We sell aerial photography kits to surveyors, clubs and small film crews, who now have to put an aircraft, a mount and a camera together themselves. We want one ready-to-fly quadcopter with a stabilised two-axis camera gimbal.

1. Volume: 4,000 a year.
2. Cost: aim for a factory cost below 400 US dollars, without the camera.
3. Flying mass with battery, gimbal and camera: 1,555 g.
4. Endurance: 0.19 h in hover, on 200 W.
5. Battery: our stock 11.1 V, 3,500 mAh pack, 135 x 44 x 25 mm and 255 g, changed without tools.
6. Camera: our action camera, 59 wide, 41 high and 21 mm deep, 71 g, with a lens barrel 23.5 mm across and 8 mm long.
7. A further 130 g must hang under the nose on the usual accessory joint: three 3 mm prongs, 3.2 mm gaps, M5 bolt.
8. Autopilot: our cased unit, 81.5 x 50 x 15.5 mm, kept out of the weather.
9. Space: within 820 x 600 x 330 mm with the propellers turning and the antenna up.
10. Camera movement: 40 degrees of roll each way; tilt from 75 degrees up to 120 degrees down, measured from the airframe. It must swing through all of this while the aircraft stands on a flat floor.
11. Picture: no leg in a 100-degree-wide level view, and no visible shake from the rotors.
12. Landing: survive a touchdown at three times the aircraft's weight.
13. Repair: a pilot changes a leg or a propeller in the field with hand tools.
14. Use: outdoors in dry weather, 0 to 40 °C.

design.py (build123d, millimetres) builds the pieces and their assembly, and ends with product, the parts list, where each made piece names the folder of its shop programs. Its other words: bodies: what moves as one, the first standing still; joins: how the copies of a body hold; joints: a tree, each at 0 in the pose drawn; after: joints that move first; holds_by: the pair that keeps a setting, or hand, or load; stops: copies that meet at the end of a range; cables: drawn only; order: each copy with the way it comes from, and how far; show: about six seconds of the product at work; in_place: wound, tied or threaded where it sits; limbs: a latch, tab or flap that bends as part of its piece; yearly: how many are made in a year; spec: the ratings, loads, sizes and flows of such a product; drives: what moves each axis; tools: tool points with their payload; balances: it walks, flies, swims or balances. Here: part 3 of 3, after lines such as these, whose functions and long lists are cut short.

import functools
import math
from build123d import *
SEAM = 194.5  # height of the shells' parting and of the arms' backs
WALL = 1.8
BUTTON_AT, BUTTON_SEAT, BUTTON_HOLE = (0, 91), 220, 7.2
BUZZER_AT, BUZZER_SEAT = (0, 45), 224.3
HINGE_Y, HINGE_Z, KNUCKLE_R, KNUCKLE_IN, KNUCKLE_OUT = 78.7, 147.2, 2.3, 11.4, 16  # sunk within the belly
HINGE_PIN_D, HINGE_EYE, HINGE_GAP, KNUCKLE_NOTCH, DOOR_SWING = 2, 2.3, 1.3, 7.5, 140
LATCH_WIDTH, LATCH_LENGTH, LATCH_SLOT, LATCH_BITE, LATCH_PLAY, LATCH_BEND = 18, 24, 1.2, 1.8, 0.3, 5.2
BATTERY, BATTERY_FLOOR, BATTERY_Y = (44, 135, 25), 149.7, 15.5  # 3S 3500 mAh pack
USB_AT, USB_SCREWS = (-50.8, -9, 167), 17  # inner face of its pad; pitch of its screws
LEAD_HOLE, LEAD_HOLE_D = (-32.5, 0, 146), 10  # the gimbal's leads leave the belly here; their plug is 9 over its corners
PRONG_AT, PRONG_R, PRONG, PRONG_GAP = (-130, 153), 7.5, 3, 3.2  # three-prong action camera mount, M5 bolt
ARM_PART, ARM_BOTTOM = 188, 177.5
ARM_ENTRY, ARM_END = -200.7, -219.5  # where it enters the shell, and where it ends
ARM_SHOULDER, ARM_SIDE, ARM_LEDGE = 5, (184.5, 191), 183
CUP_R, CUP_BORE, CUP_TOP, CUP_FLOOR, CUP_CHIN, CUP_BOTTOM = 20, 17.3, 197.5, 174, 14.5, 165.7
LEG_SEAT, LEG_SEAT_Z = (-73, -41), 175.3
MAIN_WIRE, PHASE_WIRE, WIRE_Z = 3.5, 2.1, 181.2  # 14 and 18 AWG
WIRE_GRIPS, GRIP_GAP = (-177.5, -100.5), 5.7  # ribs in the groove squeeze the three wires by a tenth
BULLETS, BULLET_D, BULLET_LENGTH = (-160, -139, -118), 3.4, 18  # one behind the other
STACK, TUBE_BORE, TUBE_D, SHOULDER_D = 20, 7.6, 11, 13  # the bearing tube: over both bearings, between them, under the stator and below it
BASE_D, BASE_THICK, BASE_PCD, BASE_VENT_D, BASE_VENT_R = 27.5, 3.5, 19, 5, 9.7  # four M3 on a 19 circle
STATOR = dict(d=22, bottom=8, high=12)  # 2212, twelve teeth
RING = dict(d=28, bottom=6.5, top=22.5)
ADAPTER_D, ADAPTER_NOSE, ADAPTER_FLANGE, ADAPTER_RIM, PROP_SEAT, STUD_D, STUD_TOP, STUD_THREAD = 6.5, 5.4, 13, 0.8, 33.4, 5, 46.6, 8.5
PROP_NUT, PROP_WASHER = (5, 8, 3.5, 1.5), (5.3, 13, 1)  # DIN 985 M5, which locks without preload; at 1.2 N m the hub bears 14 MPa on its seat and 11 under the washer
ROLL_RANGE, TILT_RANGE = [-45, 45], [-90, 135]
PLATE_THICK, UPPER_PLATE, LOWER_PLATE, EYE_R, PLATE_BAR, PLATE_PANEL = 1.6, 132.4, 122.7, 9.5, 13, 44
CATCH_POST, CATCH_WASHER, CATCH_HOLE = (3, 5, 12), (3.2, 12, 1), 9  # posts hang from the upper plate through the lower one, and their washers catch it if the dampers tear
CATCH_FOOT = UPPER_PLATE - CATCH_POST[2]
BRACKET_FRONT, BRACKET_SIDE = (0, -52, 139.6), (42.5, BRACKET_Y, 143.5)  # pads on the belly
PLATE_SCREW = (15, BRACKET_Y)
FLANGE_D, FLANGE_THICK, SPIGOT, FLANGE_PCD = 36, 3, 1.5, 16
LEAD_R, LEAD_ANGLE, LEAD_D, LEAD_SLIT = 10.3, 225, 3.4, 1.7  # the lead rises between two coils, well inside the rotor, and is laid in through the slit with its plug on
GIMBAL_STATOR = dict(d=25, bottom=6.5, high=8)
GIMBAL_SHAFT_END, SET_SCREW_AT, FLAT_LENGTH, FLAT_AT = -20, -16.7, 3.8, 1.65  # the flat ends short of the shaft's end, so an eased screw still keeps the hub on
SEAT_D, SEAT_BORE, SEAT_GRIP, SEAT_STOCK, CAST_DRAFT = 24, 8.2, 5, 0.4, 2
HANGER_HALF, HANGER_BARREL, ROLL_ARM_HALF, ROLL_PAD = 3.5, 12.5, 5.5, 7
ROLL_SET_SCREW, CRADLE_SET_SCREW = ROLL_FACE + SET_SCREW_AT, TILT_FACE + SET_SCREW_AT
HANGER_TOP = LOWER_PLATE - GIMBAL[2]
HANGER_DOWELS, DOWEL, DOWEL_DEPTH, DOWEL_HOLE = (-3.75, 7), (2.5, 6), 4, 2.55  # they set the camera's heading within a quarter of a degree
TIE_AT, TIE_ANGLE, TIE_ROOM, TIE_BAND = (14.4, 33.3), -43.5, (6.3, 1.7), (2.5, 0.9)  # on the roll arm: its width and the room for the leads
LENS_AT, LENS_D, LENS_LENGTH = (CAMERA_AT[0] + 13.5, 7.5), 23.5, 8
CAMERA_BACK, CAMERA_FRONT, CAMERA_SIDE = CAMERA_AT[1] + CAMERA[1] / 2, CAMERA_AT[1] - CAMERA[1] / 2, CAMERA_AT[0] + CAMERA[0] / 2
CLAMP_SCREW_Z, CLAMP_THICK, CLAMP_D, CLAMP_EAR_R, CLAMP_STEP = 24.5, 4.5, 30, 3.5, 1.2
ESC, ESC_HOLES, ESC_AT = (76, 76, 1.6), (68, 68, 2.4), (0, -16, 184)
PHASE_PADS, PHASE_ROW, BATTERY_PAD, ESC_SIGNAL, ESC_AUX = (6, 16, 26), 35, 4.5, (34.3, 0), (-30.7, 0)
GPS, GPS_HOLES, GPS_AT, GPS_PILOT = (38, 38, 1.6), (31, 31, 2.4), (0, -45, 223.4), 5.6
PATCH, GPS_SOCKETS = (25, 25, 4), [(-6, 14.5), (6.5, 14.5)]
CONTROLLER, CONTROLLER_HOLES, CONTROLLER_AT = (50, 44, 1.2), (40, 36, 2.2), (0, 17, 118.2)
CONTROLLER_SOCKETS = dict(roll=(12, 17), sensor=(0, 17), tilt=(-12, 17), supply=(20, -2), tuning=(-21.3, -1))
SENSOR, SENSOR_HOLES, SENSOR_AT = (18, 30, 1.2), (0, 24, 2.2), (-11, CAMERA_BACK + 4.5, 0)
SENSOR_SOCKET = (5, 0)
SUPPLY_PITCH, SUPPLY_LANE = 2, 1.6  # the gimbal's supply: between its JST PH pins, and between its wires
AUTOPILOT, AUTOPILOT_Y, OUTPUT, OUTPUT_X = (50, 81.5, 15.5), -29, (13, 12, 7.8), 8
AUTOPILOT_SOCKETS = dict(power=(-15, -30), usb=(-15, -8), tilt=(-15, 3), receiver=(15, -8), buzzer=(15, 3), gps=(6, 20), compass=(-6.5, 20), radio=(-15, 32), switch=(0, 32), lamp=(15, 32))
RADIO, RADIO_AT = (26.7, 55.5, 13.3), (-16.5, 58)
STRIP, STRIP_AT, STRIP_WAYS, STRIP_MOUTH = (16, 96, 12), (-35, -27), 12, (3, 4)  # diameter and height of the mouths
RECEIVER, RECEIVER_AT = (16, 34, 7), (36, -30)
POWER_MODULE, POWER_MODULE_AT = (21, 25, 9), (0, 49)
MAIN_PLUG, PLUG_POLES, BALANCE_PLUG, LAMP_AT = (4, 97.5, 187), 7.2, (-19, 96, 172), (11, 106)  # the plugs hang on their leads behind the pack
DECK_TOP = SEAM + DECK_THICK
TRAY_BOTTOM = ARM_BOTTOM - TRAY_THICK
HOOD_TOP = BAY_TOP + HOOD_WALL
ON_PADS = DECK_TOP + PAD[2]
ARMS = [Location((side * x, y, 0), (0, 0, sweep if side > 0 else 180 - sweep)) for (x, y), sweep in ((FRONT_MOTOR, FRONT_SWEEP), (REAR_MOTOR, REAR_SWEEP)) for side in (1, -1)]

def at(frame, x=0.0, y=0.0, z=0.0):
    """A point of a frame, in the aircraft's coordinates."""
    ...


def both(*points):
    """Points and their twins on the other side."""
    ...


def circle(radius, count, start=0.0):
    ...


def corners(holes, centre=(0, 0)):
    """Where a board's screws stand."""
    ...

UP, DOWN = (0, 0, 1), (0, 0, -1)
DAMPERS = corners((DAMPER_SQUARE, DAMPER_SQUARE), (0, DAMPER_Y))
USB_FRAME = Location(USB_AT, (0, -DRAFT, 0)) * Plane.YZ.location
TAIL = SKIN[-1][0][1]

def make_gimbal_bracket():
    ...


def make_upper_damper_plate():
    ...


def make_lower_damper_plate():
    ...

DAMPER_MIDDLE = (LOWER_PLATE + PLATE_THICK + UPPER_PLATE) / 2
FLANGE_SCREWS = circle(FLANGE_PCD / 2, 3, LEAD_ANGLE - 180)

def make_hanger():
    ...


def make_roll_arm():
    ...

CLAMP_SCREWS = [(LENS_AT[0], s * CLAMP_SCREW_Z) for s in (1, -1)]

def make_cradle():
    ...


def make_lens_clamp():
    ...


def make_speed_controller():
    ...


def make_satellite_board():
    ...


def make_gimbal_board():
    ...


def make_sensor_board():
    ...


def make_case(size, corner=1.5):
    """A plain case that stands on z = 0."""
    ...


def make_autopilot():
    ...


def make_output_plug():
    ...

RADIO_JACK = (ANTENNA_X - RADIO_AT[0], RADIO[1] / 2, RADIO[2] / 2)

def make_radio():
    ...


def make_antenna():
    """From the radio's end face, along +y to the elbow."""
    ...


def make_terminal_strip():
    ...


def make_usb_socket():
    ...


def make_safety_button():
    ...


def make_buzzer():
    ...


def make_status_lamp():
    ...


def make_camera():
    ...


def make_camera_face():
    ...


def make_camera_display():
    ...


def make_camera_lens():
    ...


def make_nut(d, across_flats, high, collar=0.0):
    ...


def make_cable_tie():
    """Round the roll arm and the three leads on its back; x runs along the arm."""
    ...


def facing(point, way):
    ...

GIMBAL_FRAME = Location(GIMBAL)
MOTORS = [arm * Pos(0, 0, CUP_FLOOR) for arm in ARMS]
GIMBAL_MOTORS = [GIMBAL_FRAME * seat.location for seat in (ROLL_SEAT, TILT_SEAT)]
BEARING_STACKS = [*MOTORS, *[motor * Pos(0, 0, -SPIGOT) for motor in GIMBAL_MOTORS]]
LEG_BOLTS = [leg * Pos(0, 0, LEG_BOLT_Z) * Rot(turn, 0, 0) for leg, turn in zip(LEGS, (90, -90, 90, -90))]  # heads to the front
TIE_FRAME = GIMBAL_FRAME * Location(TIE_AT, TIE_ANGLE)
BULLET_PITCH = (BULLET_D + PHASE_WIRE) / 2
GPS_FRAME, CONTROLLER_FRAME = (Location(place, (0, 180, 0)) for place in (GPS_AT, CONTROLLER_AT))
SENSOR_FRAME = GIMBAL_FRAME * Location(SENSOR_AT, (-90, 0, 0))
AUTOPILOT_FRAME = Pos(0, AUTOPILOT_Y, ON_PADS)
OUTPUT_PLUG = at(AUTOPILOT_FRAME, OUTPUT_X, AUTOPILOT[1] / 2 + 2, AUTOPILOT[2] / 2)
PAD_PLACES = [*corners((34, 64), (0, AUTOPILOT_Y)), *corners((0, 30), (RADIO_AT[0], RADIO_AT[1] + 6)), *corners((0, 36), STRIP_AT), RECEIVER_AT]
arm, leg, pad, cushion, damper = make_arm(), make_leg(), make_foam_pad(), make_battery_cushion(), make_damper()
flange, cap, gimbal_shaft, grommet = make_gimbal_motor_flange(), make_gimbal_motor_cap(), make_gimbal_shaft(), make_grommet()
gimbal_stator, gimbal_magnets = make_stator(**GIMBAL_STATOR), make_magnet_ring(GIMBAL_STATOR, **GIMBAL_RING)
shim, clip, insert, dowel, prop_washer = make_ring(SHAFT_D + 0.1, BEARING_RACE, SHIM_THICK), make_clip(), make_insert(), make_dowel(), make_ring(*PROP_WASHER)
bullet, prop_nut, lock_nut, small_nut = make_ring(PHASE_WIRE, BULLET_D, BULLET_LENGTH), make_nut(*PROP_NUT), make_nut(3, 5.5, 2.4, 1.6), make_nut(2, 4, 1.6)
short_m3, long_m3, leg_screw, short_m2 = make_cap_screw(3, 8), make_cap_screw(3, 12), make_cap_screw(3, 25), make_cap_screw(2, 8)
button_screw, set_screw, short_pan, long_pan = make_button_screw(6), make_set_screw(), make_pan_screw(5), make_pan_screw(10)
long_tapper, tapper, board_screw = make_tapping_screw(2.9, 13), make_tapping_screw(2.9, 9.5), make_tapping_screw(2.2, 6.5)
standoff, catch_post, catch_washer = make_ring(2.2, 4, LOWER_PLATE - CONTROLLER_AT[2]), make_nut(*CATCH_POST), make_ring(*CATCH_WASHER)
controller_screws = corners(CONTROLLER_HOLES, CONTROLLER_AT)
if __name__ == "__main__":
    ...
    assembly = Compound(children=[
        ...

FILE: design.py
        Pos(*POWER_MODULE_AT, HOOD_TOP) * make_case(POWER_MODULE),  # Power module-1
        Pos(ESC_AT) * make_speed_controller(),  # Speed controller-1
        *[Pos(*p, ESC_AT[2] + ESC[2]) * board_screw for p in corners(ESC_HOLES, ESC_AT)],  # Board screw
        *[GPS_FRAME * Pos(*p, GPS[2]) * board_screw for p in corners(GPS_HOLES)],  # Board screw
        *[Pos(*p, DECK_TOP) * pad for p in PAD_PLACES],  # Foam pad
        AUTOPILOT_FRAME * make_autopilot(),  # Autopilot-1
        Pos(OUTPUT_PLUG) * make_output_plug(),  # Output plug-1
        Pos(*RADIO_AT, ON_PADS) * make_radio(),  # Telemetry radio-1
        Pos(*RADIO_AT, ON_PADS) * Pos(RADIO_JACK) * make_antenna(),  # Antenna-1
        Pos(*RECEIVER_AT, ON_PADS) * make_case(RECEIVER),  # Control receiver-1
        Pos(*STRIP_AT, ON_PADS) * make_terminal_strip(),  # Terminal strip-1
        Pos(*LAMP_AT, DECK_TOP) * make_status_lamp(),  # Status lamp-1
        GPS_FRAME * make_satellite_board(),  # Satellite board-1
        Pos(GPS_AT) * make_case(PATCH, 3),  # Patch antenna-1
        Pos(*BUZZER_AT, BUZZER_SEAT) * make_buzzer(),  # Buzzer-1
        Pos(*BUTTON_AT, BUTTON_SEAT) * make_safety_button(),  # Safety button-1
        Pos(*BUTTON_AT, BUTTON_SEAT) * make_nut(7, 9, 2),  # Button nut-1
        USB_FRAME * make_usb_socket(),  # USB socket-1
        *[USB_FRAME * facing((x, 0, -2.5), DOWN) * short_pan for x in (-USB_SCREWS / 2, USB_SCREWS / 2)],  # Small screw
        *[SENSOR_FRAME * Pos(*p, SENSOR[2]) * short_pan for p in corners(SENSOR_HOLES)],  # Small screw
        make_gimbal_bracket(),  # Gimbal bracket-1
        facing((*BRACKET_FRONT[:2], UPPER_PLATE), DOWN) * long_m3,  # Bracket screw-1
        Pos(0, 0, UPPER_PLATE) * make_upper_damper_plate(),  # Upper damper plate-1
        *[Pos(*p, CATCH_FOOT) * catch_post for p in both(PLATE_SCREW)],  # Catch post
        *[Pos(*p, CATCH_FOOT - CATCH_WASHER[2]) * catch_washer for p in both(PLATE_SCREW)],  # Catch washer
        *[Pos(*p, DAMPER_MIDDLE) * damper for p in DAMPERS],  # Damper
        Pos(0, 0, LOWER_PLATE) * make_lower_damper_plate(),  # Lower damper plate-1
        CONTROLLER_FRAME * make_gimbal_board(),  # Gimbal board-1
        *[Pos(*p, CONTROLLER_AT[2]) * standoff for p in controller_screws],  # Board spacer
        *[Pos(*p, LOWER_PLATE + PLATE_THICK) * long_pan for p in controller_screws],  # Spacer screw
        *[facing((*p, CONTROLLER_AT[2] - CONTROLLER[2]), DOWN) * small_nut for p in controller_screws],  # Spacer nut
        GIMBAL_FRAME * make_hanger(),  # Hanger-1
        *[GIMBAL_FRAME * Pos(0, y, HANGER_TOP - DOWEL_DEPTH) * dowel for y in HANGER_DOWELS],  # Dowel
        GIMBAL_FRAME * make_roll_arm(),  # Roll arm-1
        TIE_FRAME * make_cable_tie(),  # Cable tie-1
        GIMBAL_FRAME * make_cradle(),  # Cradle-1
        *[place * flange for place in GIMBAL_MOTORS],  # Gimbal motor flange
        *[place * Pos(*circle(LEAD_R, 1, LEAD_ANGLE)[0]) * grommet for place in GIMBAL_MOTORS],  # Grommet
        *[place * gimbal_stator for place in GIMBAL_MOTORS],  # Gimbal stator
        *[place * gimbal_magnets for place in GIMBAL_MOTORS],  # Gimbal magnet ring
        *[place * cap for place in GIMBAL_MOTORS],  # Gimbal motor cap
        *[place * gimbal_shaft for place in GIMBAL_MOTORS],  # Gimbal shaft
        *[place * facing((*p, -SEAT_GRIP), DOWN) * short_m2 for place in GIMBAL_MOTORS for p in FLANGE_SCREWS],  # Gimbal screw
        *[GIMBAL_FRAME * facing((x, CAMERA_FRONT - CLAMP_THICK + CLAMP_STEP, z), (0, -1, 0)) * short_m2 for x, z in CLAMP_SCREWS],  # Gimbal screw
        GIMBAL_FRAME * facing((0, ROLL_SET_SCREW, -FLAT_AT - 4), DOWN) * set_screw,  # Set screw-1
        GIMBAL_FRAME * facing((CRADLE_SET_SCREW, -FLAT_AT - 4, 0), (0, -1, 0)) * set_screw,  # Set screw-2
        SENSOR_FRAME * make_sensor_board(),  # Sensor board-1
        GIMBAL_FRAME * make_camera(),  # Camera-1
        GIMBAL_FRAME * make_camera_face(),  # Camera face-1
        GIMBAL_FRAME * make_camera_display(),  # Camera display-1
        GIMBAL_FRAME * facing((LENS_AT[0], CAMERA_FRONT - LENS_LENGTH + 3, LENS_AT[1]), (0, -1, 0)) * make_camera_lens(),  # Camera lens-1
        GIMBAL_FRAME * Location((LENS_AT[0], CAMERA_FRONT, 0), (90, 0, 0)) * make_lens_clamp(),  # Lens clamp-1
    ])


# ================================================================ product
def copies(name, *numbers):
    return [f"{name}-{n}" for n in numbers]


def run(first, count):
    return range(first, first + count)


def lead(d, colour, start, end, *points):
    """A cable through points, each (x, y, z) on the frame or (body, x, y, z); start and end: the way it runs there."""
    places = [Vector(p[-3:]) for p in points]
    ways = [Vector(start), *[(b - a).normalized() + (c - b).normalized() for a, b, c in zip(places, places[1:], places[2:])], Vector(end)]
    return {"d": d, "finish": f"{colour} rubber", "through": [[p[0] if len(p) > 3 else "frame", list(place), list(way.normalized())] for p, place, way in zip(points, places, ways)]}


def phase_wires(arm):
    """Three wires from the speed controller's pads, along the groove under an arm, and under the bell's rim to the winding."""
    motor = at(arm)
    sx, sy = (math.copysign(1, v) for v in motor[:2])
    pad_y, top, wires = ESC_AT[1] + sy * PHASE_ROW, ESC_AT[2] + ESC[2], []
    free, gripped, reach = PHASE_WIRE + 0.2, GRIP_GAP / 3, BULLET_LENGTH / 2 + 1
    way = [(ARM_END, free, WIRE_Z + 0.4), (ARM_ENTRY, free, WIRE_Z), (WIRE_GRIPS[0], gripped, WIRE_Z), *[(u, BULLET_PITCH, WIRE_Z) for u in (BULLETS[0] - reach, *BULLETS, BULLETS[-1] + reach)], (WIRE_GRIPS[1], gripped, WIRE_Z),
           *[(u, free, ARM_LEDGE - 1.4) for u in LEG_SEAT], (-CUP_R, free, CUP_FLOOR + 5.2), (-RING["d"] / 2, free, CUP_FLOOR + BASE_THICK + 1.1)]
    for k, (x, colour) in enumerate(zip(PHASE_PADS, ("red", "black", "yellow"))):
        lane = (1 - k) * sx * sy
        groove = [at(arm, u, pitch * lane, z) for u, pitch, z in ((ARM_END - 12 + 3 * k, free, HOOD_TOP + 2.6 - 0.5 * k), *way)]
        coil = at(arm, *circle(8.7, 1, 180 - 30 * lane)[0], CUP_FLOOR + STATOR["bottom"] - 2.4)
        wires.append(lead(PHASE_WIRE, colour, (0, sy, 0.5), Vector(coil) - Vector(groove[-1]), (sx * x, pad_y, top + 0.6), (sx * (x + 0.6), pad_y + sy * 5, top + 2), *groove, coil))
    return wires


def battery_lead(shift):
    """Out of the pack's end over the cushion, a quarter turn to the left, and a half turn up into the plug."""
    (x, y, z), bend = Vector(MAIN_PLUG) + (0, shift, 0), 3 * MAIN_WIRE
    out = [(x + u, PACK_END + v, z - 2 * bend) for u, v in circle(y - PACK_END, 8)[4:1:-1]]
    return [*out, *[(x + 8.5 + u, y, z - bend + w) for u, w in circle(bend, 8, -90)[:5]]]


def pigtail(shift):
    """From the main socket round to the power module's right end; the two wires lie side by side."""
    (x, y, z), bend = Vector(MAIN_PLUG) - (16, 0, 0), 4.5 * MAIN_WIRE
    turn = circle(bend + shift, 8, 90)
    return [*[(x + u, y - bend + v, z) for u, v in turn[:3]], *[(u - POWER_MODULE[0] / 2, POWER_MODULE_AT[1] + bend + v, HOOD_TOP + 4.5) for u, v in turn[2:5]]]


def socket_of(name):
    return at(AUTOPILOT_FRAME, *AUTOPILOT_SOCKETS[name], AUTOPILOT[2] - 1.5)


def gimbal_socket(name):
    return at(CONTROLLER_FRAME, *CONTROLLER_SOCKETS[name], CONTROLLER[2] + 3)


def winding(motor):
    """A gimbal motor's lead curves into the boss's groove, and runs straight through the flange to the coils."""
    return [at(motor, *circle(r, 1, LEAD_ANGLE)[0], z) for r, z in ((LEAD_R + 5, -5), (LEAD_R + 1.5, -3.6), (LEAD_R, 0), (LEAD_R, FLANGE_THICK), (LEAD_R, GIMBAL_STATOR["bottom"]))]


GIMBAL_FEED = [("red", 1, 8), ("black", 2, 9)]  # each wire's pin at both boards, and its way of the terminal strip


def up_to_strip(pin, way):
    """From a pin of the speed controller's outlet to a way of the terminal strip; the two wires cross before they rise."""
    side = (1.5 - pin) * SUPPLY_PITCH
    return [(ESC_AUX[0] - 4, ESC_AT[1] + side, ESC_TOP + 2.4), (-43 + side, ESC_AT[1], 188.5 + 1.5 * side), (-48.5, ESC_AT[1] - side, 193.5), (-48.5, terminal(way, -0.7)[1], 200.5), terminal(way, -0.7)]


def down_to_gimbal(pin):
    """From the deck's right notch through tray and belly, and with half a twist to a pin of the gimbal board; the loop under it lets the dampers move."""
    x, y, z = LEAD_HOLE
    plug, shift = gimbal_socket("supply"), (pin - 2) * SUPPLY_LANE
    return [(-48.5, y + shift, SEAM), (-42, y + shift, TRAY_BOTTOM), (x, y + shift, z + 9), (x, y + shift, z), (x + shift, y, 133), (x, y - shift, 120), (x + 3, y + 5 - shift, 108),
            (plug[0] - 2, plug[1] - 2 - shift, 108), (plug[0], plug[1] - (pin - 2) * SUPPLY_PITCH, plug[2])]


def across_roll(lane):
    """A hanging loop, long enough for the whole roll, and on through the tie on the roll arm."""
    loop = [at(GIMBAL_FRAME, x + 0.7 * lane, y + 0.7 * lane, z) for x, y, z in ((12, 55, 36), (22, 52, 22), (28, 49, 8), (23, 48, 0.5), (15.5, 46, 4.5), (10, 41, 7.5))]
    tied = [at(TIE_FRAME, x, lane, ROLL_ARM_HALF + TIE_ROOM[1] / 2) for x in (-3, 0, 3)]
    return [*loop[:3], *[("roll frame", *p) for p in (*loop[3:], *tied)]]


def across_tilt(lane):
    """Most of a turn round the cradle's hub, which unwinds as the camera looks down."""
    turn = [("roll frame", 16.5, 24, 12), ("roll frame", 14.5, 19, -20), *[("roll frame", 13, 14.5, angle) for angle in (-70, -125, -180)], ("camera", 12.5, 14.5, 85), ("camera", 9.5, 20, 30), ("camera", 0, 23, 0)]
    return [(body, *at(GIMBAL_FRAME, x + lane, *circle(r, 1, angle)[0])) for body, x, r, angle in turn]

def terminal(way, shift):
    """In the outer mouth of one of the strip's ways; each takes two wires."""
    return STRIP_AT[0] - STRIP[0] / 2 + 3, STRIP_AT[1] + (way - (STRIP_WAYS + 1) / 2) * STRIP[1] / STRIP_WAYS + shift, ON_PADS + STRIP_MOUTH[1]


def put(names, way, travel):
    return {"put": [names] if isinstance(names, str) else names, "from": [round(v, 6) for v in way], "travel": travel}


def way_of(frame, x=0, y=0, z=0):
    return tuple(Vector(at(frame, x, y, z)) - frame.position)


def bearing(n):
    return [f"Bearing outer ring-{n}", f"Bearing inner ring-{n}"]


def stator_steps(k, base, stator, *before):
    """The lower bearing is pressed into the tube, and the stator goes over it. The upper bearing comes with the bell, whose shaft is pressed through the lower one on a hollow anvil."""
    up, down = way_of(BEARING_STACKS[k - 1], z=1), way_of(BEARING_STACKS[k - 1], z=-1)
    return [{"put": [base]}, put(bearing(2 * k - 1), down, 8), *[put(name, up, 20) for name in (*before, stator)]]


def arm_groups(k):
    arm, side = ("Front arm-1", "Front arm-2", "Rear arm-1", "Rear arm-2")[k - 1], way_of(MOTORS[k - 1], x=-1)
    return [
        {"group": f"bell {k}", "steps": [{"put": [f"Bell cap-{k}"]}, put(f"Propeller adapter-{k}", UP, 15), put(f"Motor shaft-{k}", DOWN, 14), put(bearing(2 * k), DOWN, 26), put(f"Motor magnet ring-{k}", DOWN, 28)]},
        {"group": f"motor {k}", "steps": [*stator_steps(k, f"Motor base-{k}", f"Motor stator-{k}"), put(f"@bell {k}", UP, 28), put(f"Shim-{k}", DOWN, 5), put(f"Clip-{k}", side, 18)]},
        {"group": f"arm {k}", "steps": [{"put": [arm]}, put(f"@motor {k}", UP, 30), put(copies("Button screw", *run(4 * k - 3, 4)), DOWN, 15), put(copies("Bullet connector", *run(3 * k - 2, 3)), DOWN, 10)]},
    ]


def gimbal_motor_groups(k, name):
    frame = GIMBAL_MOTORS[k - 1]
    up, down, side = way_of(frame, z=1), way_of(frame, z=-1), way_of(frame, x=-1)
    return [
        {"group": f"{name} bell", "steps": [{"put": [f"Gimbal shaft-{k}"]}, put(f"Clip-{k + 6}", side, 8), put(f"Shim-{k + 6}", down, 42), put(f"Gimbal motor cap-{k}", up, 12),
                                            put(bearing(2 * k + 8), down, 42), put(f"Gimbal magnet ring-{k}", down, 40)]},
        {"group": f"{name} motor", "steps": [*stator_steps(k + 4, f"Gimbal motor flange-{k}", f"Gimbal stator-{k}", f"Grommet-{k}"), put(f"@{name} bell", up, 44),
                                             put(f"Shim-{k + 4}", down, 22), put(copies("Clip", k + 4, k + 8), side, 22)]},
    ]


def gimbal_rotor(k):
    return [f"Gimbal magnet ring-{k}", f"Gimbal motor cap-{k}", f"Gimbal shaft-{k}", *copies("Bearing inner ring", 2 * k + 7, 2 * k + 8), *copies("Shim", k + 4, k + 6), *copies("Clip", k + 4, k + 6, k + 8)]


def thread(male, d, pitch, start, end):
    return {"male": male, "d": d, "pitch": pitch, "from": list(start), "to": list(end)}


def made(folder, material, finish, **more):
    return {"folder": folder, "material": material, "finish": finish, **more}


def unit(name, finish, grams, **more):
    return {"bought": name, "finish": finish, "grams": grams, **more}


ROTORS = ["front left rotor", "front right rotor", "rear left rotor", "rear right rotor"]
PROPELLERS = ["Clockwise propeller-1", "Anticlockwise propeller-1", "Anticlockwise propeller-2", "Clockwise propeller-2"]
BLACK, BLUE, GREY, BLACK_PAINT = "#202123 plastic", "#1668f0 plastic", "#a4a7ad plastic", "#1c1d1f paint"
BLACK_METAL, BLUE_METAL = "#1c1d1f anodised aluminium", "#1a6fe0 anodised aluminium"
MOTOR_SET = "frameless brushless motor 2212, 12 slots 14 poles, 850 rpm/V, 11.1 V 14 A"
GIMBAL_SET = "frameless gimbal motor 2508, 12 slots 14 poles, 10 ohm a phase, 11.1 V 0.5 A"
PACK = "lithium polymer battery 3S 11.1 V 3500 mAh 30C with balance lead"  # bare cells, as flight packs are: a cut-off in the air would drop the aircraft
ACTION_CAMERA = "action camera 59 x 41 x 21 with its own cell"
CAMERA_PARTS = ["Camera-1", "Camera face-1", "Camera display-1", "Camera lens-1"]
FRONT, BACK, LEFT, RIGHT = (0, -1, 0), (0, 1, 0), (1, 0, 0), (-1, 0, 0)
ESC_TOP, PACK_END = ESC_AT[2] + ESC[2], BATTERY_Y + BATTERY[1] / 2
LID_LOOP = [(7, -14, 223), (8, 16, 224), (18, 26, 223), (29, 16, 222), (27, -8, 222), (15, -14, 221)]

product = {
    "name": "Camera quadcopter with a two-axis gimbal",
    "yearly": 4000,
    "balances": True,
    "pieces": {
        "Top shell": made("top_shell", "PC-ABS", BLACK),
        "Lower shell": made("lower_shell", "PC-ABS", BLACK),
        "Battery door": made("battery_door", "PC-ABS", BLACK),
        "Camera lug": made("camera_lug", "PA6-GF30", BLACK),
        "Tray": made("tray", "PA6-GF30", BLACK),
        "Deck": made("deck", "FR4", BLACK),
        "Front arm": made("arm", "PA6-GF30", BLUE),
        "Rear arm": made("arm", "PA6-GF30", BLACK),
        "Leg": made("leg", "PA6-GF30", BLUE),
        "Foam pad": made("foam_pad", "foam", "dark grey foam"),
        "Battery cushion": made("battery_cushion", "foam", "dark grey foam"),
        "Clockwise propeller": made("clockwise_propeller", "PA6-GF30", GREY),
        "Anticlockwise propeller": made("anticlockwise_propeller", "PA6-GF30", GREY),
        "Motor base": made("motor_base", "aluminium 6061-T6", BLUE_METAL),
        "Bell cap": made("bell_cap", "aluminium 6061-T6", BLUE_METAL),
        "Propeller adapter": made("propeller_adapter", "aluminium 7075-T6", "aluminium"),
        "Motor shaft": made("motor_shaft", "stainless steel 420", "stainless steel"),
        "Gimbal bracket": made("gimbal_bracket", "PA6-GF30", BLACK),
        "Upper damper plate": made("upper_damper_plate", "FR4", BLACK),
        "Lower damper plate": made("lower_damper_plate", "FR4", BLACK),
        "Damper": made("damper", "silicone", "black rubber"),
        "Hanger": made("hanger", "aluminium A380", BLACK_PAINT),
        "Roll arm": made("roll_arm", "aluminium A380", BLACK_PAINT),
        "Cradle": made("cradle", "aluminium A380", BLACK_PAINT),
        "Lens clamp": made("lens_clamp", "aluminium 6061-T6", BLUE_METAL),
        "Gimbal motor flange": made("gimbal_motor_flange", "aluminium 6061-T6", BLACK_METAL),
        "Gimbal motor cap": made("gimbal_motor_cap", "aluminium 6061-T6", BLACK_METAL),
        "Gimbal shaft": made("gimbal_shaft", "stainless steel 420", "stainless steel"),
        "Speed controller": made("speed_controller", "FR4", "green plastic"),
        "Satellite board": made("satellite_board", "FR4", "green plastic"),
        "Gimbal board": made("gimbal_board", "FR4", BLACK),
        "Sensor board": made("sensor_board", "FR4", BLACK),
        "Motor stator": unit(MOTOR_SET, "copper", 24),
        "Motor magnet ring": unit(MOTOR_SET, "stainless steel", 16),
        "Gimbal stator": unit(GIMBAL_SET, "copper", 19),
        "Gimbal magnet ring": unit(GIMBAL_SET, "#1a6fe0 paint", 16),
        "Battery": unit(PACK, "#c9ccd1 plastic", 255),
        "Battery plug": unit("XT60 connector with sockets, 60 A", "#e8b81c plastic", 7),
        "Balance plug": unit("JST XH four-way balance plug", "white plastic", 0.5),
        "Main socket": unit("XT60 connector with pins, 60 A", "#e8b81c plastic", 4),
        "Main fuse": unit("slow fuse 80 A 32 V, soldered in line in its sleeve", "#c0281e plastic", 2),
        "Power module": unit("power module: current and voltage sensor 60 A, 5.3 V 2.25 A regulator", "#3a3d42 plastic", 12),
        "Autopilot": unit("cased 32-bit autopilot with gyros, accelerometers and barometer, 5 V 0.3 A", "#2c2e31 plastic", 38),
        "Output plug": unit("keyed five-way 2.54 mm plug housing", BLACK, 1),
        "Telemetry radio": unit("telemetry radio 915 MHz 100 mW, 5 V 0.1 A", "#8d9096 plastic", 12, threads=[thread(True, 6.35, 0.706, RADIO_JACK, Vector(RADIO_JACK) + (0, 7, 0))]),
        "Antenna": unit("whip antenna 915 MHz with elbow and RP-SMA nut", BLACK, 9, threads=[thread(False, 6.35, 0.706, (0, 0, 0), (0, 7.5, 0))]),
        "Control receiver": unit("radio control receiver 2.4 GHz, 5 V 0.03 A", "#3a3d42 plastic", 6),
        "Terminal strip": unit("twelve-way terminal strip 3 A, 8 mm pitch", "white plastic", 18),
        "Status lamp": unit("RGB LED status lamp module 5 V 0.05 A", "white plastic", 1),
        "Patch antenna": unit("ceramic GPS patch antenna 25 x 25 x 4", "#c8b79a plastic", 9),
        "Buzzer": unit("piezo buzzer 30 mm 5 V", BLACK, 4),
        "Safety button": unit("lit safety push switch M7, 3.3 V", "#c0281e plastic", 3, threads=[thread(True, 7, 0.75, (0, 0, -WALL), (0, 0, 3.5))]),
        "Button nut": unit("panel nut M7x0.75", "chrome", 0.4, threads=[thread(False, 7, 0.75, (0, 0, 0), (0, 0, 2))]),
        "USB socket": unit("panel-mount micro USB socket with lead", BLACK, 3, threads=[thread(False, 2, 0.4, (x, 0, 0), (x, 0, 4.5)) for x in (-USB_SCREWS / 2, USB_SCREWS / 2)]),
        "Camera": unit(ACTION_CAMERA, BLACK, 66),
        "Camera face": unit(ACTION_CAMERA, "#dfe1e3 paint", 4),
        "Camera display": unit(ACTION_CAMERA, "#7f9486 plastic", 1),
        "Camera lens": unit(ACTION_CAMERA, "#14161f plastic", 0.4),
        "Board spacer": unit("nylon spacer 4 x 2.2 x 4.5", BLACK, 0.05, material="PA6"),
        "Shim": unit("brass shim washer 4.1 x 5.6 x 0.3", "brass", 0.03),
        "Bearing outer ring": {"bought": "BEARING 684"},
        "Bearing inner ring": {"bought": "BEARING 684"},
        "Clip": {"bought": "DIN6799 3.2"},
        "Dowel": {"bought": "ISO2338 2.5x6"},
        "Hinge pin": unit("hinge pin 2 x 32 with one knurled end", "stainless steel", 0.8, material="stainless steel 304"),
        "Grommet": unit("split rubber bush 1.8 x 3.6 x 3", "black rubber", 0.03, material="rubber"),
        "Belly grommet": unit("split rubber grommet 4.8 x 10 x 1.8", "black rubber", 0.4, material="rubber"),
        "Cable tie": unit("nylon cable tie 2.5 x 100", BLACK, 0.2, material="PA6"),
        "Catch post": unit("aluminium hexagonal standoff M3 x 12, 5 across flats", BLACK_METAL, 0.5, material="aluminium 6061-T6", threads=[thread(False, 3, 0.5, (0, 0, 0), (0, 0, CATCH_POST[2]))]),
        "Catch washer": unit("plain washer 3.2 x 12 x 1", "blackened steel", 0.8, material="mild steel S235"),
        "Bullet connector": unit("2 mm bullet connector 20 A, plug and socket in their sleeves", BLACK, 0.4),
        "Insert": {"bought": "INSERT M3x5"},
        # Screws that go into metal are set with thread locker.
        "Leg screw": {"bought": "ISO4762 M3x25", "finish": "stainless steel"},
        "Leg nut": {"bought": "ISO10511 M3"},
        "Arm screw": {"bought": "TAPPING 2.9x13"},
        "Shell screw": {"bought": "TAPPING 2.9x9.5", "finish": "blackened steel"},
        "Board screw": {"bought": "TAPPING 2.2x6.5"},
        "Cap screw": {"bought": "ISO4762 M3x8", "finish": "blackened steel"},
        "Bracket screw": {"bought": "ISO4762 M3x12", "finish": "blackened steel"},
        "Button screw": {"bought": "ISO7380 M3x6", "finish": "blackened steel"},
        "Gimbal screw": {"bought": "ISO4762 M2x8", "finish": "blackened steel"},
        "Small screw": {"bought": "ISO7045 M2x5", "finish": "blackened steel"},
        "Spacer screw": {"bought": "ISO7045 M2x10", "finish": "blackened steel"},
        "Spacer nut": {"bought": "ISO4032 M2", "finish": "blackened steel"},
        "Set screw": {"bought": "ISO4026 M3x4", "finish": "blackened steel"},
        "Propeller washer": unit("plain washer 5.3 x 13 x 1", "blackened steel", 0.9, material="mild steel S235"),
        "Propeller nut": unit("nylon-insert lock nut DIN 985 M5", "blackened steel", 1.1, material="steel C45", threads=[thread(False, STUD_D, 0.8, (0, 0, 0), (0, 0, sum(PROP_NUT[2:])))]),
    },
    "bodies": {
        "frame": ["Lower shell-1"],
        **{name: [*[f"{piece}-{k}" for piece in ("Bell cap", "Motor magnet ring", "Propeller adapter", "Motor shaft", "Shim", "Clip", "Propeller washer", "Propeller nut")],
                  *copies("Bearing inner ring", 2 * k - 1, 2 * k), PROPELLERS[k - 1]] for k, name in enumerate(ROTORS, 1)},
        "roll frame": ["Roll arm-1", "Cable tie-1", "Set screw-1", *gimbal_rotor(1), "Gimbal motor flange-2", "Grommet-2", "Gimbal stator-2", *copies("Bearing outer ring", 11, 12), *copies("Gimbal screw", 4, 5, 6)],
        "camera": ["Cradle-1", "Set screw-2", *gimbal_rotor(2), *CAMERA_PARTS, "Lens clamp-1", "Sensor board-1", *copies("Gimbal screw", 7, 8), *copies("Small screw", 3, 4)],
        "door": ["Battery door-1", "Battery cushion-2"],
    },
    "joins": [
        *[[f"{a}-{k}", f"{b}-{k}", how] for k in run(1, 4) for a, b, how in (("Motor stator", "Motor base", "glue"), ("Motor magnet ring", "Bell cap", "glue"),
                                                                            ("Propeller adapter", "Bell cap", "press"), ("Motor shaft", "Propeller adapter", "press"), ("Clip", "Motor shaft", "snap"))],
        *[[f"{a}-{k}", f"{b}-{k}", how] for k in (1, 2) for a, b, how in (("Gimbal stator", "Gimbal motor flange", "glue"), ("Gimbal magnet ring", "Gimbal motor cap", "glue"),
                                                                         ("Gimbal shaft", "Gimbal motor cap", "press"), ("Grommet", "Gimbal motor flange", "press"))],
        *[[f"Clip-{k + n}", f"Gimbal shaft-{k}", "snap"] for k in (1, 2) for n in (4, 6, 8)],
        *[[f"Dowel-{k}", "Hanger-1", "press"] for k in (1, 2)],
        # The upper bearing slides into its seat, so that no pressing goes through its balls, and is bonded there with medium-strength retaining compound.
        *[[f"Bearing outer ring-{2 * k - n}", housing, how] for k, housing in enumerate([*copies("Motor base", *run(1, 4)), *copies("Gimbal motor flange", 1, 2)], 1) for n, how in enumerate(("glue", "press"))],
        # The inner rings are a light press on the ground shaft; both are drawn at the nominal size
        *[[f"Bearing inner ring-{2 * k - n}", axle, "press"] for k, axle in enumerate([*copies("Motor shaft", *run(1, 4)), *copies("Gimbal shaft", 1, 2)], 1) for n in (0, 1)],
        *[[f"Insert-{k}", "Top shell-1" if k < 4 else "Lower shell-1", "press"] for k in run(1, 6)],  # knurled and sunk in hot
        ["Hinge pin-1", "Lower shell-1", "press"], ["Belly grommet-1", "Lower shell-1", "snap"], ["Cable tie-1", "Roll arm-1", "tie"],
        # Pads and cushions are self-adhesive, and power module, lamp and buzzer sit on double-sided tape
        *[[f"Foam pad-{k}", "Deck-1", "glue"] for k in run(1, len(PAD_PLACES))],
        *[[f"Foam pad-{k}", name, "glue"] for k, name in enumerate(4 * ["Autopilot-1"] + 2 * ["Telemetry radio-1"] + 2 * ["Terminal strip-1"] + ["Control receiver-1"], 1)],
        ["Battery cushion-1", "Lower shell-1", "glue"], ["Battery cushion-2", "Battery door-1", "glue"],
        ["Power module-1", "Tray-1", "glue"], ["Status lamp-1", "Deck-1", "glue"], ["Buzzer-1", "Top shell-1", "glue"],
        *[[name, "Camera-1", "glue"] for name in CAMERA_PARTS[1:]],
        ["Patch antenna-1", "Satellite board-1", "solder"],
        ["Battery plug-1", "Main socket-1", "press"], ["Output plug-1", "Autopilot-1", "press"],  # held by their sprung contacts, and pulled by hand
        *[[f"Damper-{k}", plate, "snap"] for k in run(1, 4) for plate in ("Upper damper plate-1", "Lower damper plate-1")],
    ],
    "joints": [
        *[{"name": name, "type": "hinge", "on": "frame", "moves": name, "at": at(motor, z=STACK / 2), "axis": way} for name, motor, way in zip(ROTORS, MOTORS, (DOWN, UP, UP, DOWN))],
        {"name": "roll", "type": "hinge", "on": "frame", "moves": "roll frame", "at": at(GIMBAL_MOTORS[0]), "axis": BACK, "range": ROLL_RANGE},
        {"name": "tilt", "type": "hinge", "on": "roll frame", "moves": "camera", "at": at(GIMBAL_MOTORS[1]), "axis": LEFT, "range": TILT_RANGE},
        {"name": "door", "type": "hinge", "on": "frame", "moves": "door", "at": (0, HINGE_Y, HINGE_Z), "axis": RIGHT, "range": [0, DOOR_SWING], "after": {"latch": LATCH_BEND}, "holds_by": ["latch", "Deck-1"]},
    ],
    "limbs": [{"name": "latch", "of": "Battery door-1", "box": [[-LATCH_WIDTH / 2 - 0.3, TAIL - 9, SEAM - LATCH_LENGTH], [LATCH_WIDTH / 2 + 0.3, TAIL + 3, SEAM + 8]],
               "at": [0, TAIL - 4, SEAM - LATCH_LENGTH], "axis": RIGHT, "range": [0, LATCH_BEND]}],
    "stops": [{"joint": "door", "at": DOOR_SWING, "between": ["Battery door-1", "Lower shell-1"]}],
    # 850 rpm/V is 0.0112 N m/A: 8 A lasting, 14 A at the peak, 9,400 rpm free on 11.1 V. The gimbal motors give 0.08 N m/A: 0.5 A lasting, 0.63 A on a full pack.
    "drives": [
        *[{"joint": name, "by": [f"Motor stator-{k}", f"Motor magnet ring-{k}"], "rated": 0.09, "peak": 0.157, "speed": 56400} for k, name in enumerate(ROTORS, 1)],
        *[{"joint": name, "by": [f"Gimbal stator-{k}", f"Gimbal magnet ring-{k}"], "rated": 0.04, "peak": 0.05, "speed": 200} for k, name in enumerate(("roll", "tilt"), 1)],
    ],
    "tools": [{"on": "Camera lens-1", "at": at(GIMBAL_FRAME, LENS_AT[0], CAMERA_FRONT - LENS_LENGTH, LENS_AT[1]), "payload_kg": 0}, {"on": "Camera lug-1", "at": (0, *PRONG_AT), "payload_kg": 0.13}],
    # Rails. 11.1 V, 56 A peak: battery - XT60 pair (the only main switch, on free pigtails, so both halves can be gripped) - 80 A slow fuse - power module - speed controller, on 14 AWG.
    #   The fuse opens only on a short. The power module tells the autopilot volts and amperes, and it flies home on a low pack. The pack is charged outside, through its balance plug.
    #   11.1 V, 1 A: speed controller's fused outlet - terminal strip - gimbal board. 5.3 V, 2.25 A: power module - autopilot, which feeds radios, satellite board, lamp and buzzer.
    #   At the outlet and at the gimbal board pin 1 is plus (red) and pin 2 ground (black); pin 3 of the gimbal board takes the tilt command (white).
    # Rotors: one bridge each on the speed controller, three 18 AWG wires with bullet connectors under each arm, 14 A peak; commanded through the output plug. No brakes or encoders.
    # Gimbal motors: one bridge each on the gimbal board, a three-core lead each, 0.5 A. The sensor board has two twisted pairs (3.3 V, I2C); the autopilot sends the tilt command.
    #   The gimbal has no encoders or end stops: its software keeps the ranges. It is tuned through the gimbal board's serial socket.
    # Stop: the safety button blocks the autopilot's motor outputs; unplugging the battery cuts all.
    # The antenna is fed through its RP-SMA joint, and the camera runs on its own cell. A lead of several cores is drawn as one cable
    "cables": [
        *[lead(MAIN_WIRE, colour, BACK, RIGHT, *battery_lead(s * PLUG_POLES / 2)) for colour, s in (("red", -1), ("black", 1))],
        lead(2.4, "white", BACK, BACK, (BALANCE_PLUG[0], PACK_END, BALANCE_PLUG[2] - 1), BALANCE_PLUG),
        lead(MAIN_WIRE, "black", RIGHT, LEFT, *pigtail(PLUG_POLES / 2)),
        lead(MAIN_WIRE, "red", RIGHT, FRONT, *pigtail(-PLUG_POLES / 2)[:3]),  # to the fuse, and on from it
        lead(MAIN_WIRE, "red", FRONT, LEFT, *pigtail(-PLUG_POLES / 2)[3:]),
        *[lead(MAIN_WIRE, colour, (0, -1, 0.2), (0, -1, -1), (x, POWER_MODULE_AT[1] - POWER_MODULE[1] / 2, HOOD_TOP + 6), (x, 20, 191), (x, ESC_AT[1] + 13, 191.6), (x, ESC_AT[1], ESC_TOP + 0.5))
          for colour, x in (("red", BATTERY_PAD), ("black", -BATTERY_PAD))],
        *[wire for frame in ARMS for wire in phase_wires(frame)],
        lead(2, "white", LEFT, FRONT, (ESC_SIGNAL[0] + 1, ESC_AT[1], ESC_TOP + 2), (44, ESC_AT[1] + 1, 188.5), (48.5, -11, SEAM), (46, -2, 200), (34, 20, 200), (20, 31, 204), (10, 28, OUTPUT_PLUG[2]),
             (OUTPUT_PLUG[0], OUTPUT_PLUG[1] + 6, OUTPUT_PLUG[2])),
        lead(1.6, "black", (0, -0.6, 1), DOWN, (5, POWER_MODULE_AT[1] - 9, HOOD_TOP + POWER_MODULE[2]), (4.5, 36.5, 195.5), (2, 31, 204), (-3, 18, 218), (-22, -10, 218), (-22, -50, 218.5), socket_of("power")),
        # The leads of satellite board, buzzer and button lie in loops, so that the lid opens with them plugged in.
        *[lead(1.4, "black", BACK, DOWN, at(GPS_FRAME, x, y + 3, GPS[2] + 1.7), *[(-math.copysign(out, x), *rest) for out, *rest in LID_LOOP], socket_of(name)) for name, (x, y) in zip(("gps", "compass"), GPS_SOCKETS)],
        lead(1.4, "red", FRONT, DOWN, (RADIO_AT[0], RADIO_AT[1] - RADIO[1] / 2 + 3, ON_PADS + RADIO[2] - 4), (-16, 21, 212), (-15, 10, 219.5), socket_of("radio")),
        lead(1.4, "white", UP, DOWN, (RECEIVER_AT[0], RECEIVER_AT[1] - 7, ON_PADS + RECEIVER[2]), (31, -37, 217), (21, -37, 219.5), socket_of("receiver")),
        lead(1.2, "red", LEFT, DOWN, (BUZZER_AT[0] + 14.5, BUZZER_AT[1], BUZZER_SEAT - 2.5), (29, 48, 215), (36, 34, 205), (39, 5, 204), (35, -15, 213), (23, -24, 220), socket_of("buzzer")),
        lead(1.4, "red", DOWN, DOWN, (*BUTTON_AT, BUTTON_SEAT - 12), (4, 84, 199.5), (22, 76, 198.5), (31, 60, 198.5), (19, 48, 199), (4, 38, 209), (1, 14, 219), socket_of("switch")),
        *[lead(1.2, colour, (0, -0.6, 1), DOWN, (LAMP_AT[0] + s, LAMP_AT[1] - 3.6, DECK_TOP + 2), (12 + s, 95, 202), (15 + s, 70, 203), (21 + s, 30, 211), (17 + s, 11, 219), tuple(Vector(socket_of("lamp")) + (s, 0, 0)))
          for colour, s in (("red", -1), ("black", 1))],
        lead(2, "black", UP, DOWN, at(USB_FRAME, 0, 3.75, 10), (-42, USB_AT[1], 181), (-46.3, -11, SEAM), (-46, -11.5, 209), (-39, -20, 216.5), (-22, -34, 220.5), socket_of("usb")),
        *[lead(1.4, colour, RIGHT, LEFT, *up_to_strip(pin, way)) for colour, pin, way in GIMBAL_FEED],
        *[lead(1.4, colour, RIGHT, UP, terminal(way, 0.7), (-49, terminal(way, 2.5)[1], 203.5), *down_to_gimbal(pin)) for colour, pin, way in GIMBAL_FEED],
        lead(1.2, "white", UP, UP, socket_of("tilt"), (-21, -22, 221.5), (-40, -4, 215), (-48.5, 3, 206), *down_to_gimbal(3)),
        lead(1.6, "black", DOWN, BACK, gimbal_socket("roll"), (-11, 31, 104), (0, 32, 99), (11, 29, 93), (14.5, 28.5, 84), *winding(GIMBAL_MOTORS[0])),
        lead(1.6, "black", DOWN, LEFT, gimbal_socket("tilt"), *across_roll(1.4), *[("roll frame", *p) for p in (at(GIMBAL_FRAME, 20, 25, 10), at(GIMBAL_FRAME, 20, 17, 13.5), *winding(GIMBAL_MOTORS[1]))]),
        *[lead(1.1, "black", DOWN, FRONT, tuple(Vector(gimbal_socket("sensor")) + (s, 0, 0)), *across_roll(s - 0.6), *across_tilt(s),
               ("camera", *at(SENSOR_FRAME, SENSOR_SOCKET[0] + s, SENSOR_SOCKET[1], SENSOR[2] + 2.5))) for s in (-0.6, 0.6)],
    ],
    "order": [
        *[group for k in run(1, 4) for group in arm_groups(k)],  # each bell is balanced to G2.5 before it goes on its stator
        {"group": "airframe", "steps": [
            {"put": ["Tray-1"]}, put("Speed controller-1", UP, 20), put(copies("Board screw", *run(1, 4)), UP, 20), put("Power module-1", UP, 20),
            *[put(f"@arm {k}", UP, 30) for k in run(1, 4)], put("Deck-1", UP, 40), put(copies("Arm screw", *run(1, 16)), UP, 20)]},
        {"group": "lid", "steps": [
            {"put": ["Top shell-1"]}, put(copies("Insert", 1, 2, 3), DOWN, 12), put("Buzzer-1", DOWN, 35), put("Safety button-1", DOWN, 35), put("Button nut-1", UP, 15)]},
        {"group": "satellite receiver", "steps": [{"put": ["Satellite board-1"]}, put("Patch antenna-1", UP, 6)]},
        {"group": "top", "steps": [{"put": ["@lid"]}, put("@satellite receiver", DOWN, 40), put(copies("Board screw", *run(5, 4)), DOWN, 40)]},
        {"group": "radio", "steps": [{"put": ["Telemetry radio-1"]}, put("Antenna-1", BACK, 10)]},
        *gimbal_motor_groups(1, "roll"), *gimbal_motor_groups(2, "tilt"),
        {"group": "cradle", "steps": [{"put": ["Cradle-1"]}, put("Sensor board-1", BACK, 10), put(copies("Small screw", 3, 4), BACK, 12)]},
        {"group": "roll frame", "steps": [{"put": ["Roll arm-1"]}, put("@tilt motor", LEFT, 24), put(copies("Gimbal screw", 4, 5, 6), RIGHT, 25), put("@cradle", RIGHT, 16), put("Set screw-2", FRONT, 25)]},
        {"group": "gimbal", "steps": [
            {"put": ["Hanger-1"]}, put(copies("Dowel", 1, 2), UP, 6), put("@roll motor", BACK, 24), put(copies("Gimbal screw", 1, 2, 3), FRONT, 25), put("@roll frame", FRONT, 12), put("Set screw-1", DOWN, 25), {"put": ["Cable tie-1"], "in_place": "tied"}]},
        {"group": "lower plate", "steps": [
            {"put": ["Lower damper plate-1"]}, put(copies("Spacer screw", *run(1, 4)), UP, 12), put(copies("Board spacer", *run(1, 4)), DOWN, 10), put("Gimbal board-1", DOWN, 10),
            put(copies("Spacer nut", *run(1, 4)), DOWN, 6), put("@gimbal", DOWN, 15), put(copies("Button screw", 17, 18), UP, 10)]},
        {"group": "mount", "steps": [{"put": ["Gimbal bracket-1"]}, put("Upper damper plate-1", DOWN, 8), put(copies("Cap screw", 5, 6), UP, 12), put(copies("Catch post", 1, 2), DOWN, 8), put(copies("Damper", *run(1, 4)), DOWN, 10)]},
        {"group": "door", "steps": [{"put": ["Battery door-1"]}, put("Battery cushion-2", FRONT, 15)]},
        {"put": ["Lower shell-1"]}, put(copies("Insert", 4, 5, 6), DOWN, 10), put("Belly grommet-1", DOWN, 10), put("Battery cushion-1", BACK, 10),
        put("USB socket-1", way_of(USB_FRAME, z=1), 8), put(copies("Small screw", 1, 2), way_of(USB_FRAME, z=-1), 20),
        put("Camera lug-1", DOWN, 25), put(copies("Shell screw", 9, 10), DOWN, 30),
        put("@airframe", UP, 35), put(copies("Shell screw", *run(1, 8)), DOWN, 45),
        put(copies("Foam pad", *run(1, len(PAD_PLACES))), UP, 8), put("Autopilot-1", UP, 10), put("Output plug-1", BACK, 8),
        put("@radio", UP, 20), put("Terminal strip-1", UP, 20), put("Control receiver-1", UP, 20), put("Status lamp-1", UP, 20),
        put("@top", UP, 105), put(copies("Cap screw", 1, 2), DOWN, 55), put("Button screw-19", DOWN, 15),
        put(copies("Leg", *run(1, 4)), DOWN, 20),
        *[step for k, bolt in enumerate(LEG_BOLTS, 1) for step in (put(f"Leg screw-{k}", way_of(bolt, z=1), 30), put(f"Leg nut-{k}", way_of(bolt, z=-1), 10))],
        put("@mount", DOWN, 20), put(["Bracket screw-1", *copies("Cap screw", 3, 4)], DOWN, 20), put("@lower plate", DOWN, 10), put(copies("Catch washer", 1, 2), DOWN, 8), put(copies("Button screw", 20, 21), DOWN, 12),
        put(CAMERA_PARTS, FRONT, 30), put("Lens clamp-1", FRONT, 12), put(copies("Gimbal screw", 7, 8), FRONT, 12),
        put("Battery-1", BACK, 175), put(["Main socket-1", "Main fuse-1", "Balance plug-1"], BACK, 30), put("Battery plug-1", LEFT, 10), put("@door", (0, 0.82, -0.57), 40), put("Hinge pin-1", LEFT, 36),
        put(PROPELLERS, UP, 20), put(copies("Propeller washer", *run(1, 4)), UP, 10), put(copies("Propeller nut", *run(1, 4)), UP, 10),
    ],
    "show": [{"move": {**{name: turns * 360 for name in ROTORS}, "roll": roll, "tilt": tilt}, "seconds": seconds, "steady": True}
             for turns, roll, tilt, seconds in ((1, 0, -30, 1), (4, 0, 90, 1.5), (7, 35, 30, 1.2), (10, -35, 0, 1.3), (12, 0, 0, 1))],
    "spec": {"grams": 1555, "volts": 11.1, "watts": 200, "run_hours": 0.19, "loads": [{"on": "Tray-1", "newtons": 46, "way": DOWN, "at": (0, ESC_AT[1], ARM_BOTTOM)}]},
}
